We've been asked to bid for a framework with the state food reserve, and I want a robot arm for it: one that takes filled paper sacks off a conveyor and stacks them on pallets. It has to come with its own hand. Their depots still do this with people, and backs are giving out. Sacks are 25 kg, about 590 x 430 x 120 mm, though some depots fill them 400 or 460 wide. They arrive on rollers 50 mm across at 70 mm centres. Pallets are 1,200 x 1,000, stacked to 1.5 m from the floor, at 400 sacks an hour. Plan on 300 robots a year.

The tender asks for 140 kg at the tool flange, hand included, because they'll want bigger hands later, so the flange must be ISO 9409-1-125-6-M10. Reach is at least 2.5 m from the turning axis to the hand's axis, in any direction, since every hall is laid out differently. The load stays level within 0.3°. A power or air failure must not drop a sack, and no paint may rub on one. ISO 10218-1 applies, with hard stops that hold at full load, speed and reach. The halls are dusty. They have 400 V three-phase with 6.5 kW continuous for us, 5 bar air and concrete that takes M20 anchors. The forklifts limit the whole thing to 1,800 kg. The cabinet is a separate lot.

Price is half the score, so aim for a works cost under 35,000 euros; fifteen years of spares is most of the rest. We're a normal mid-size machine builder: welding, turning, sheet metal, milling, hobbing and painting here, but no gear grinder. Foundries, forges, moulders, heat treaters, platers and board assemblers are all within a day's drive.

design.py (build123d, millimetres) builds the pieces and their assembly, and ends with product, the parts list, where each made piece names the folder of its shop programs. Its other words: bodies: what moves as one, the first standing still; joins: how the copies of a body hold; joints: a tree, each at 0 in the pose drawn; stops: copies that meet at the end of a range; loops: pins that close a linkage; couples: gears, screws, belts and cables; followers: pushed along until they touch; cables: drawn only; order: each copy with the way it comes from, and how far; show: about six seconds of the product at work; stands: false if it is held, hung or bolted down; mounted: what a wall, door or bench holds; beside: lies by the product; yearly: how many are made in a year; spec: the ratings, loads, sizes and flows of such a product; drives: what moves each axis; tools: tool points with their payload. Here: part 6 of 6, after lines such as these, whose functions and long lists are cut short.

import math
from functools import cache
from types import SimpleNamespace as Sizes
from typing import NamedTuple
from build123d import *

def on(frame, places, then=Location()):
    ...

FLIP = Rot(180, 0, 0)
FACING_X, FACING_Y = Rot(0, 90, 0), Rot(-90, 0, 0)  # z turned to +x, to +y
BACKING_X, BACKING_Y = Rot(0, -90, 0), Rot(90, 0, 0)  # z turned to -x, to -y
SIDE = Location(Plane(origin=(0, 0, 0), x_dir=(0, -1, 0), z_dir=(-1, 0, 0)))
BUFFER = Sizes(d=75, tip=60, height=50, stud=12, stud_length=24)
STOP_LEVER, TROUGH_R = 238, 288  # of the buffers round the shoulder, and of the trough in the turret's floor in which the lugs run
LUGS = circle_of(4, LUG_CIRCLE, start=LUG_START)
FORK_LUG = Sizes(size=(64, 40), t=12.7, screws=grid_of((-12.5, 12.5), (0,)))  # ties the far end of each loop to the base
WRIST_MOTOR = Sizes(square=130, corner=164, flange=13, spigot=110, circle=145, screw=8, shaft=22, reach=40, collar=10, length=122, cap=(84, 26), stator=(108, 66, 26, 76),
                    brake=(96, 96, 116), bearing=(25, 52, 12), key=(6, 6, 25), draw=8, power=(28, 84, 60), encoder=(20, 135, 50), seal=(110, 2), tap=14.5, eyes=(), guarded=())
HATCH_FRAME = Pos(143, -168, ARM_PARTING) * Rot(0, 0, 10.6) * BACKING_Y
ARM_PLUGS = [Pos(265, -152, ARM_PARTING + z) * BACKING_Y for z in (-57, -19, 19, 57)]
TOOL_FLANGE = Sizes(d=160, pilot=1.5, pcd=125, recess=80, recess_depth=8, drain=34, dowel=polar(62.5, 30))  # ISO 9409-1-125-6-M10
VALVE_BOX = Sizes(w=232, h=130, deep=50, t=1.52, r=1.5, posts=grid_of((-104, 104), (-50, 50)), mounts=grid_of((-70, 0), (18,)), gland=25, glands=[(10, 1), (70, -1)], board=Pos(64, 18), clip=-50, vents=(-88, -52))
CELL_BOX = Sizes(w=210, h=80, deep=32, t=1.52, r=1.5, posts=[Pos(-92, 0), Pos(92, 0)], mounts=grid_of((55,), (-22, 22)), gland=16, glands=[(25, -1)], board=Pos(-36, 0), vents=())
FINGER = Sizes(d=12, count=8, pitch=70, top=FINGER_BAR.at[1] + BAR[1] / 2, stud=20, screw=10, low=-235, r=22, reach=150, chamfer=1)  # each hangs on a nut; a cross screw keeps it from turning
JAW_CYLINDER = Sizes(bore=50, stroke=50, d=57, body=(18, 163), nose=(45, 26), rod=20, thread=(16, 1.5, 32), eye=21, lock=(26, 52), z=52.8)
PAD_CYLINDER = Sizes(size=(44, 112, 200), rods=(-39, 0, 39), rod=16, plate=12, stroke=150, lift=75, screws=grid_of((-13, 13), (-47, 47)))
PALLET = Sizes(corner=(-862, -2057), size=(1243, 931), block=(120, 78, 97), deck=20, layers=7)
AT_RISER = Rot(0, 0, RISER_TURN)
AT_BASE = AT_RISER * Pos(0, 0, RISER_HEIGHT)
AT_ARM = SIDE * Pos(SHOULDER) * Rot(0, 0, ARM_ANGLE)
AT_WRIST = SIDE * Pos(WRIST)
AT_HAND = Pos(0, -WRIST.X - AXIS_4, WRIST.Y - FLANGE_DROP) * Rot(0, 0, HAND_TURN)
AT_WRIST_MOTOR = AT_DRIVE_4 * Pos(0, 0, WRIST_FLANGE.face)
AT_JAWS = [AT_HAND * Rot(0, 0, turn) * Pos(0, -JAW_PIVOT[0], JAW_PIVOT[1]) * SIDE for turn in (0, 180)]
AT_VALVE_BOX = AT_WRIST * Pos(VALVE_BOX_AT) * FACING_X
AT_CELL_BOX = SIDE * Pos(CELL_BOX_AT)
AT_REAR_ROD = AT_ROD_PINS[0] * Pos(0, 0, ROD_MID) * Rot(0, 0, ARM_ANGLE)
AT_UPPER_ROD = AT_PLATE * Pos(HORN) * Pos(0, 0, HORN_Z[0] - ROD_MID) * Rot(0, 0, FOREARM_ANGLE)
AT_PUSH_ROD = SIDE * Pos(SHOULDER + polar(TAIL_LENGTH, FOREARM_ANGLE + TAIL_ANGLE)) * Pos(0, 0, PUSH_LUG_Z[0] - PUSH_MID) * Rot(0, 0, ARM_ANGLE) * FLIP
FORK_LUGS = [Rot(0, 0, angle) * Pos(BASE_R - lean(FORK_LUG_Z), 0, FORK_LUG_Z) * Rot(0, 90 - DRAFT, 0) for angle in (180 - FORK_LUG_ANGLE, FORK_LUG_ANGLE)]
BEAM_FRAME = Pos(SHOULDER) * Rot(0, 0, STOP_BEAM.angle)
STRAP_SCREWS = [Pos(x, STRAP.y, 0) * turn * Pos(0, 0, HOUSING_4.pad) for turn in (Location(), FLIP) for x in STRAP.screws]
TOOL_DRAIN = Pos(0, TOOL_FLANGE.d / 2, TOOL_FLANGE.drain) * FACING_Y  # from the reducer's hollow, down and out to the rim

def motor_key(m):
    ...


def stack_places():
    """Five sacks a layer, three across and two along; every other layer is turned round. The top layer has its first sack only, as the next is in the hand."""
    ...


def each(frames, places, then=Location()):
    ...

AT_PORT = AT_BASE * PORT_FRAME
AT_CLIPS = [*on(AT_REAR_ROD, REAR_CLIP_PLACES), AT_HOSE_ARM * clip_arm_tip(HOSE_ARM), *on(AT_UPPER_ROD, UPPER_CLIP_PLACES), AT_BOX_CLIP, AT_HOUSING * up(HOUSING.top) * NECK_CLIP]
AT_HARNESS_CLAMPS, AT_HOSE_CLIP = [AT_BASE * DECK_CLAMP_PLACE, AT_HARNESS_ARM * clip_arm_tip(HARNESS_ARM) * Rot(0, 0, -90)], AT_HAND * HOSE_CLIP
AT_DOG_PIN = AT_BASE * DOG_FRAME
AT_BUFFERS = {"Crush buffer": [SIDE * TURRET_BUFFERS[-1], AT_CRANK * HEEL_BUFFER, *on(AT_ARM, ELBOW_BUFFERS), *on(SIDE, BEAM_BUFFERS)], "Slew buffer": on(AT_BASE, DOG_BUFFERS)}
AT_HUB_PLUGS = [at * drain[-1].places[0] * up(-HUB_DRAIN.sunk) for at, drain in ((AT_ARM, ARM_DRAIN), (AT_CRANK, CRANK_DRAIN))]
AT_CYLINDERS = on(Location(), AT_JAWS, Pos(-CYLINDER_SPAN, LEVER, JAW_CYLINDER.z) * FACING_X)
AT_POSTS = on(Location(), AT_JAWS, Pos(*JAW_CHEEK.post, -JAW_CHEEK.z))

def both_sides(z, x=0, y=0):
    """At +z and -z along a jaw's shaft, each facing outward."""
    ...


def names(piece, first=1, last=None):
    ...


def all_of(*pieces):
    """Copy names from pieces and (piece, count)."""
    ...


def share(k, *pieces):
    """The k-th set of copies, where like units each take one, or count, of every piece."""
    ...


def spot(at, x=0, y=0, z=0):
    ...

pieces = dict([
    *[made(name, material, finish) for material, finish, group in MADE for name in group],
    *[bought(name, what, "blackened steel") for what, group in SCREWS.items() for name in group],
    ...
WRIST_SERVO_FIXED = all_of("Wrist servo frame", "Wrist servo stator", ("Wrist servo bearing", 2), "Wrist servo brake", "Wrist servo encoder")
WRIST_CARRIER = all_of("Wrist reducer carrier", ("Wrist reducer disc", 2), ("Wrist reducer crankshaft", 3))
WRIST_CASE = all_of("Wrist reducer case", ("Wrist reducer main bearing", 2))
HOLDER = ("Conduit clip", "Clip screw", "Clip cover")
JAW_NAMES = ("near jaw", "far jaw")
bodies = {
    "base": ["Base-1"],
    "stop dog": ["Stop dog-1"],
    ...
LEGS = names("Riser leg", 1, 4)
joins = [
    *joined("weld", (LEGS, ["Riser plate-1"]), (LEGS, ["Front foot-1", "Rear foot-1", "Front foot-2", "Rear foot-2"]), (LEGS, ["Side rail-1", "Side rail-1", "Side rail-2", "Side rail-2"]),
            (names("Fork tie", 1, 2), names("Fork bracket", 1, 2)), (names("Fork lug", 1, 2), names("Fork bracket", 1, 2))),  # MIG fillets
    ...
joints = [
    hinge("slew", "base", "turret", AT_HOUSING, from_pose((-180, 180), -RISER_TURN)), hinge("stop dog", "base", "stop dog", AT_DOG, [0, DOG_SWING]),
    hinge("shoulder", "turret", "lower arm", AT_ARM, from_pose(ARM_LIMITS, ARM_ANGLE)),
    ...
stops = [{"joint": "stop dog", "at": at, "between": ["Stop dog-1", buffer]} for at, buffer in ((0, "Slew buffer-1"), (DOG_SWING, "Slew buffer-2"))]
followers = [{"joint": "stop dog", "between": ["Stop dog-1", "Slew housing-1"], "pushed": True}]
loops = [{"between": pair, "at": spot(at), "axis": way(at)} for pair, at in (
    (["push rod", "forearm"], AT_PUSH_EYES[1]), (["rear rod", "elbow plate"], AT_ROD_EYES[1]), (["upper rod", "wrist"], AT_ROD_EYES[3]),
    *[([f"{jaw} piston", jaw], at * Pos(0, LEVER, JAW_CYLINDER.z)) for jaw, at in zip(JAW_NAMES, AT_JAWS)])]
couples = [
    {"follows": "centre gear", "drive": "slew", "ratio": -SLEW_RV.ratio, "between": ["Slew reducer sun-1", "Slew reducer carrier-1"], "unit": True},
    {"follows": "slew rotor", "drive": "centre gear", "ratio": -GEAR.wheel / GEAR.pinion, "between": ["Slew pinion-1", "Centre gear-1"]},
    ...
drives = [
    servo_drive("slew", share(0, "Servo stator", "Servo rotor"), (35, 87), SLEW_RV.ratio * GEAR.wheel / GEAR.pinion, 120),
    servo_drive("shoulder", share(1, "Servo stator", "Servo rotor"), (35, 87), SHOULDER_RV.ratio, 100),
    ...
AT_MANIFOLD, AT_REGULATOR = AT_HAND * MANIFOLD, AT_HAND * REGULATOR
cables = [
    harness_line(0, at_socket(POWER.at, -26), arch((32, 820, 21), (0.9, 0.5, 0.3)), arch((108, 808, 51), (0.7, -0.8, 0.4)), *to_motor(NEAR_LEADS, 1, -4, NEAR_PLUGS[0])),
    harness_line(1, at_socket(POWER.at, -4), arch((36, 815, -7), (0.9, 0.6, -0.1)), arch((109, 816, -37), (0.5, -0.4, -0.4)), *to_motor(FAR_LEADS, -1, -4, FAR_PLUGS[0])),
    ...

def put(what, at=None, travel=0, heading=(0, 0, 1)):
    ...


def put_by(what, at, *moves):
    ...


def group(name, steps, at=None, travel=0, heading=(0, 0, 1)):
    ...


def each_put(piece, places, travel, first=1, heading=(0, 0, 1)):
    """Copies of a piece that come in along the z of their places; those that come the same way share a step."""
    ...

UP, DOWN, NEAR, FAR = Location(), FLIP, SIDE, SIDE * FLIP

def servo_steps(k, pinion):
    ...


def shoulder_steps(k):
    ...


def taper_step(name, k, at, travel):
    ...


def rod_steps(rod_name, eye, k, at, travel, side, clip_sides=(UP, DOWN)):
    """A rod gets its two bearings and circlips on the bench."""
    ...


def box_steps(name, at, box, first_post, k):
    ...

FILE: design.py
def jaw_steps(k):
    at, cylinder = AT_JAWS[k], AT_CYLINDERS[k]
    ends, outward, above = (at, at * FLIP), at * FACING_X, at * FACING_Y

    def pairs(piece, travel, count=1):
        return each_put(piece, ends * count, travel, 2 * count * k + 1)

    ram = [put(share(k, "Jaw cylinder body", "Jaw cylinder rod", ("Reed switch", 2))), put(share(k, "Rod eye nut"), cylinder, 35), put(share(k, "Rod eye"), cylinder, 30),
           put(share(1 - k, "Cylinder post"), at, 10), put(share(3 - k, "Pin washer"), ends[1], 10), put(share(1 - k, "Anchor pin"), ends[1], 48)]
    comb = [put(share(k, "Finger bar")), put(share(k, ("Finger", FINGER.count)), above * FLIP, 55), put(share(k, ("Finger screw", FINGER.count)), outward, 15), put(share(k, ("Finger nut", FINGER.count)), above, 25)]
    return group(JAW_NAMES[k], [
        put(share(k, "Jaw shaft")), put(share(k, ("Lever key", 2)), outward, 10), put(share(k, "Drive arm"), at, 110), put(share(k, "Pad arm"), ends[1], 110), put(share(k, "Pad bar"), outward, 60),
        *pairs("Pad bar screw", 30, 2), put(share(k, "Side pad"), outward * FLIP, 10), put(share(k, ("Side pad screw", 2)), outward * FLIP, 20),
        *group(f"jaw cylinder {k + 1}", ram, ends[1], 40), put(share(k, "Pin washer"), ends[1], 10), put(share(k, "Lever pin"), ends[1], 48),
        *group(f"jaw cheek {2 * k + 1}", [put(share(2 * k, "Jaw cheek")), put(share(2 * k, "Jaw bush"), at, 15)], at, 40),
        *group(f"jaw cheek {2 * k + 2}", [put(share(2 * k + 1, "Jaw cheek")), put(share(2 * k + 1, "Jaw bush"), ends[1], 15)], ends[1], 40),
        put(share(k, "Tie bar"), outward, 40), *pairs("Tie screw", 25, 2), put(share(k, ("Jaw key", 2)), outward, 10), *pairs("Swing arm", 25), *pairs("Jaw washer", 10), *pairs("Jaw screw", 20),
        *group(f"comb {k + 1}", comb, above * FLIP, 80), put(share(k, ("Finger bar screw", 4)), outward * FLIP, 35)], outward, 420) + [*pairs("Clamp plate", 15), *pairs("Clamp screw", 40, 2)]


def holder_steps(k):
    return [put(share(k, piece), AT_CLIPS[k], travel) for piece, travel in zip(HOLDER, (10, 65, 40))]


def harness_clamp_steps(k, travel):
    layers = [share(2 * k, "Harness clamp half"), share(k, "Harness insert"), share(2 * k + 1, "Harness clamp half"), share(k, "Harness clamp cover"), share(k, ("Harness clamp screw", 2))]
    return [put(layer, AT_HARNESS_CLAMPS[k], travel) for layer in layers]


def lead_clamp_steps():
    halves, covers = names("Lead clamp half", 1, 6), names("Lead clamp cover", 1, 4)
    layers = [["Sensor clamp half-1"], ["Sensor clamp half-2"], covers[3:], halves[::2], halves[1::2], covers[:3], all_of(("Lead clamp screw", 4), ("Stack screw", 2))]
    return [put(layer, UP, 95) for layer in layers]


def buffer_steps(piece, first, last):
    return each_put(piece, AT_BUFFERS[piece][first - 1:last], BUFFER.stud_length + 1, first)


SLEW_REDUCER_PARTS = all_of("Slew reducer carrier", ("Slew reducer disc", 2), ("Slew reducer crankshaft", 3), "Slew reducer sun bearing", ("Slew reducer main bearing", 2), "Slew reducer case", "Slew reducer sun")
SLEW_DRIVE_STEPS = [put("Slew housing"), put(all_of("Tube seal", "Turret dowel"), UP, 25), put(["Grease nipple-1", *names("Port plug", 4, 6)], UP, 15),
                    put("Harness arm", UP, 10), put(all_of(("Harness arm screw", 2)), UP, 20), *harness_clamp_steps(1, 85), *lead_clamp_steps(), *holder_steps(6),
                    *group("slew reducer", [put(SLEW_REDUCER_PARTS), put("Centre gear", UP, 20), put(all_of(("Gear screw", 6)), UP, 50), put("Slew O ring", UP, 90)], DOWN, 110)]
TURRET_STEPS = [put("Turret"), put("Rod pin", FAR, 85), *buffer_steps("Crush buffer", 5, 6), put_by(names("Crush buffer", 7, 8), SIDE * BEAM_FRAME, (0, BUFFER.stud_length + 1, 0), (-2 * STOP_LEVER, 0, 0)),
                *buffer_steps("Crush buffer", 1, 1), put("Rating plate", NEAR, 10), put(all_of(("Rating plate screw", 4)), NEAR, 10),
                *group("slew drive", SLEW_DRIVE_STEPS, DOWN, 160), put(all_of(("Turret screw", 24)), DOWN, 85)]
order = [
    put(all_of(("Front foot", 2), ("Rear foot", 2))), put(LEGS, UP, 20), put(all_of(("Side rail", 2)), UP, 200), put("Riser plate", UP, 20), put(all_of(("Base dowel", 2)), UP, 25),
    put("Harness tray", UP, 30), put(all_of(("Tray sleeve", 4)), UP, 15), put(all_of(("Tray washer", 4)), UP, 15), put(all_of(("Tray screw", 4)), UP, 25),
    *group("base", [put("Base"), put("Cable tube", UP, 110), put("Tube bush", UP, 20), put(["Tube bush-2"], DOWN, 170), put("Deck O ring", UP, 230),
                    *buffer_steps("Slew buffer", 1, 2), put("Dog pin", AT_DOG_PIN, 100), put("Stop dog", AT_DOG_PIN, 80), put("Dog bridge", AT_DOG_PIN, 30), put(all_of(("Bridge screw", 4)), AT_DOG_PIN, 50),
                    put("Base ring", UP, 150), put(all_of(("Base ring screw", 6)), UP, 20), *group("turret", TURRET_STEPS, UP, 230),
                    put(all_of(("Deck screw", 12), "Port plug"), DOWN, 220), put("Earth washer", DOWN, 170), put(all_of("Earth terminal", "Earth sleeve"), DOWN, 170), put("Earth screw", DOWN, 170),
                    *harness_clamp_steps(0, 170),
                    *group("connector plate", [put("Connector plate"), put(all_of("Base socket", "Signal socket", "Air inlet"), AT_PORT, 30), put(all_of(("Socket screw", 8)), AT_PORT, 40),
                                               put("Air inlet nut", AT_PORT * FLIP, 30)], AT_PORT, 30),
                    put(all_of(("Connector plate screw", 4)), AT_PORT, 15)], UP, 30),
    *[put_by(share(k, "Base screw"), AT_BASE, (0, 0, 60), lug.position / 2) for k, lug in enumerate(LUGS)],
    *[step for k, out in enumerate((AT_RISER * BACKING_X, AT_RISER * FACING_X)) for step in group(f"fork {k + 1}", [put(share(k, "Fork bracket")), put(share(k, "Fork tie"), out, 55), put(share(k, "Fork lug"), AT_RISER * FACING_Y, 20)], out, 60)],

    put(all_of(("Fork screw", 4)), UP, 40), *each_put("Fork lug screw", each(on(AT_BASE, FORK_LUGS), FORK_LUG.screws), 30),
    *servo_steps(0, "Slew pinion-1"),
    *group("lower arm", [put("Lower arm"), put("Hub dowel", NEAR, 25), *buffer_steps("Crush buffer", 3, 4),
                         *group("crank", [put("Crank"), put("Push pin", NEAR, 120), put(["Hub dowel-2"], FAR, 45), *buffer_steps("Crush buffer", 2, 2), put(all_of("Crank bearing outer ring", "Crank bearing inner ring"), NEAR, 30)], FAR, 40),
                         put("Grease ring", FAR, 50), taper_step("Elbow", 0, FAR, 50), put("Elbow seal", FAR, 20), put("Shock sensor", FAR, 15), *each_put("Arm plug", on(AT_ARM, ARM_PLUGS), 15), *each_put("Hub plug", AT_HUB_PLUGS, 12),
                         put("Hub cover", AT_ARM * HATCH_FRAME, 10), put(all_of(("Hub cover screw", 5)), AT_ARM * HATCH_FRAME, 20)], UP, 450),
    *shoulder_steps(0), *shoulder_steps(1),
    *group("forearm", [put("Forearm"), put(["Push pin-2"], NEAR, 120), put("Core plug", FAR, 20), put("Elbow shaft", FAR, 430), put("Wrist shaft", FAR, 340),
                       put(all_of(("Elbow shaft screw", 8), ("Wrist shaft screw", 6)), FAR, 50), put(all_of("Elbow collar", "Wrist collar"), NEAR, 290)], FAR, 300),
    put(["Grease ring-2"], NEAR, 140), taper_step("Elbow", 1, NEAR, 140), put("Elbow sleeve", NEAR, 110), put(["Elbow seal-2"], NEAR, 110), put("Elbow nut", NEAR, 95),
    put(all_of(("Push spacer", 2)), FAR, 55), put(all_of(("Push washer", 2)), FAR, 55), *rod_steps("Push rod", "Push", 0, AT_PUSH_ROD, 55, FAR, [UP]), put(all_of(("Push pin nut", 2)), FAR, 20),
    *group("wrist", [put("Wrist housing"), put(["Rod pin-4"], FAR, 85), taper_step("Wrist", 0, FAR, 40), put("Wrist seal", FAR, 15),
                     *group("wrist drive", [put([*WRIST_CASE, *WRIST_CARRIER]), put("Flange O ring", DOWN, 10),
                                            *group("tool flange", [put("Tool flange"), put("Flange dowel", UP, 15), put("Flange plug", AT_HAND * TOOL_DRAIN, 12)], DOWN, 15),
                                            put(all_of(("Wrist carrier screw", 6)), UP, 65), put("Wrist O ring", UP, 20), put("Wrist motor flange", UP, 20),
                                            put(["Wrist servo O ring-1", "Grease nipple-4"], UP, 15)], DOWN, 100), put(all_of(("Wrist ring screw", 12)), DOWN, 55),
                     *group("wrist servo", [put([*WRIST_SERVO_FIXED, "Wrist servo rotor-1"]), put("Wrist servo key", AT_WRIST_MOTOR * motor_key(WRIST_MOTOR), 10), put("Wrist reducer input gear", DOWN, 45),
                                            put("Wrist pinion washer", DOWN, 10), put("Wrist pinion screw", DOWN, 25)], UP, 100),
                     put(all_of(("Wrist servo screw", 4)), UP, 30), put(all_of("Wrist power plug", "Wrist encoder plug"), NEAR, 20)], NEAR, 200),
    put("Wrist spacer", NEAR, 170), taper_step("Wrist", 1, NEAR, 50), put("Wrist nut", NEAR, 30), put("Wrist cap", NEAR, 15), put(all_of(("Wrist cap screw", 2)), NEAR, 25),
    put(["Rod spacer-4"], NEAR, 45), *rod_steps("Upper rod", "Rod", 1, AT_UPPER_ROD, 50, NEAR), put(["Rod pin nut-4"], NEAR, 20),
    *group("elbow plate", [put("Elbow plate"), taper_step("Plate", 0, FAR, 35), put("Plate seal", FAR, 15), put(["Rod pin-2"], FAR, 85), put(["Rod pin-3"], NEAR, 85), put(["Rod spacer-3"], FAR, 45)], NEAR, 80),
    put(["Rod pin nut-3"], FAR, 20), put("Plate spacer", NEAR, 50), taper_step("Plate", 1, NEAR, 40), put("Plate nut", NEAR, 20), put("Elbow cap", NEAR, 15), put(all_of(("Elbow cap screw", 2)), NEAR, 25),
    put(names("Rod spacer", 1, 2), NEAR, 45), *rod_steps("Rear rod", "Rod", 0, AT_REAR_ROD, 50, NEAR), put(names("Rod pin nut", 1, 2), NEAR, 20),
    put("Conduit arm", NEAR, 10), put(all_of(("Conduit arm screw", 2)), NEAR, 25), *[step for k in range(5) for step in holder_steps(k)],
    *group("cell box", [*box_steps("Cell", AT_CELL_BOX, CELL_BOX, 5, 1), put("Cell board", NEAR, 35), put(share(1, ("Board screw", 4)), NEAR, 10), put("Cell stay", FAR, 10), put(all_of(("Cell box screw", 2)), NEAR, 40),
                        put("Cell cover", NEAR, 40), put(names("Cover screw", 5, 6), NEAR, 12)], UP, 250), put(all_of(("Cell stay screw", 2)), FAR, 22),
    put("Box strap", AT_VALVE_BOX, 160), *each_put("Strap screw", on(AT_WRIST, STRAP_SCREWS), 15),
    *group("valve box", [*box_steps("Valve", AT_VALVE_BOX, VALVE_BOX, 1, 0), *holder_steps(5), put("Clip nut", DOWN, 12),
                         put(all_of(("Solenoid valve", 2)), AT_VALVE_BOX, 55), put(all_of(("Valve screw", 4)), AT_VALVE_BOX, 30), put(all_of(("Valve nut", 4)), AT_VALVE_BOX * FLIP, 10),
                         put("Hand board", AT_VALVE_BOX, 50), put(share(0, ("Board screw", 4)), AT_VALVE_BOX, 10)], AT_VALVE_BOX, 15),
    put(all_of(("Valve box screw", 2)), AT_VALVE_BOX, 55), put("Valve cover", AT_VALVE_BOX, 55), put(all_of(("Cover screw", 4)), AT_VALVE_BOX, 12),
    *group("hand frame", [put("Hand plate"), put(all_of("Centring boss", "Hand dowel"), UP, 20), put(all_of("Pad cylinder body", "Pad cylinder slide"), DOWN, 10), put(all_of(("Pad cylinder screw", 4)), UP, 30),
                          put(all_of(("Hand beam", 2)), DOWN, 10), put(all_of(("Hand rail", 2)), DOWN, 10), put(all_of(("Beam screw", 6)), UP, 95), put("Air manifold", UP, 10), put(all_of(("Manifold screw", 2)), UP, 30),
                          put("Pad regulator", AT_REGULATOR, 10), put(all_of(("Regulator screw", 2)), AT_REGULATOR, 12), put("Hand clip", UP, 10), put(["Clip screw-8"], UP, 40)], DOWN, 12),
    put(all_of(("Tool screw", 6)), DOWN, 40), *group("top pad", [put("Top pad"), put("Pad facing", DOWN, 10)], DOWN, 10), put(all_of(("Top pad screw", 4)), DOWN, 25),
    *jaw_steps(0), *jaw_steps(1), *each_put("Cylinder post screw", on(Location(), AT_POSTS, FLIP), 30),
    # The sack shown in the shut hand goes in lengthwise, so the end stops follow it
    put("Held sack", AT_HAND, 650, (-1, 0, 0)), *each_put("End stop", each(AT_JAWS, both_sides(0)), 10), *each_put("End stop screw", each(AT_JAWS, 2 * both_sides(0)), 25),
    put("Pallet", AT_RISER, 200, (0, -1, 0)), *[put(names("Sack", 5 * layer + 1, min(5 * layer + 5, len(stack_places()))), AT_RISER, 1200, (0, -1, 0)) for layer in range(PALLET.layers)],
]
product = {
    "name": "Bag palletizing robot, four axes, 140 kg", "yearly": 300, "pieces": pieces, "bodies": bodies, "joins": joins, "joints": joints, "stops": stops, "followers": followers,
    "loops": loops, "couples": couples, "drives": drives,
    "cables": cables, "order": order, "tools": [{"on": "Tool flange-1", "at": spot(AT_HAND), "payload_kg": 140}],
    # Six M20 anchors hold the feet down, and the robot works in a fenced cell
    "stands": False, "beside": ["Pallet-1"], "mounted": all_of(("Front foot", 2), ("Rear foot", 2)),
    "show": [{"move": {"shoulder": 22, "forearm drive": 14}, "seconds": 0.9}, {"move": {"slew": 80, "wrist turn": -110}, "seconds": 1.2},
             {"move": {"shoulder": -12, "forearm drive": -22}, "seconds": 0.9}, {"move": {"shoulder": 22, "forearm drive": 14}, "seconds": 0.9},
             {"move": {"slew": 0, "wrist turn": 0}, "seconds": 1.2}, {"move": {"shoulder": 0, "forearm drive": 0}, "seconds": 0.8},
             {"move": {"near jaw piston": -JAW_CYLINDER.stroke, "far jaw piston": -JAW_CYLINDER.stroke, "top pad": PAD_CYLINDER.lift}, "seconds": 0.6}],
    "spec": {"grams": 1558000, "volts": 400, "watts": 6500, "mates": [["Tool flange-1", f"PCD {TOOL_FLANGE.pcd}"]]},
}
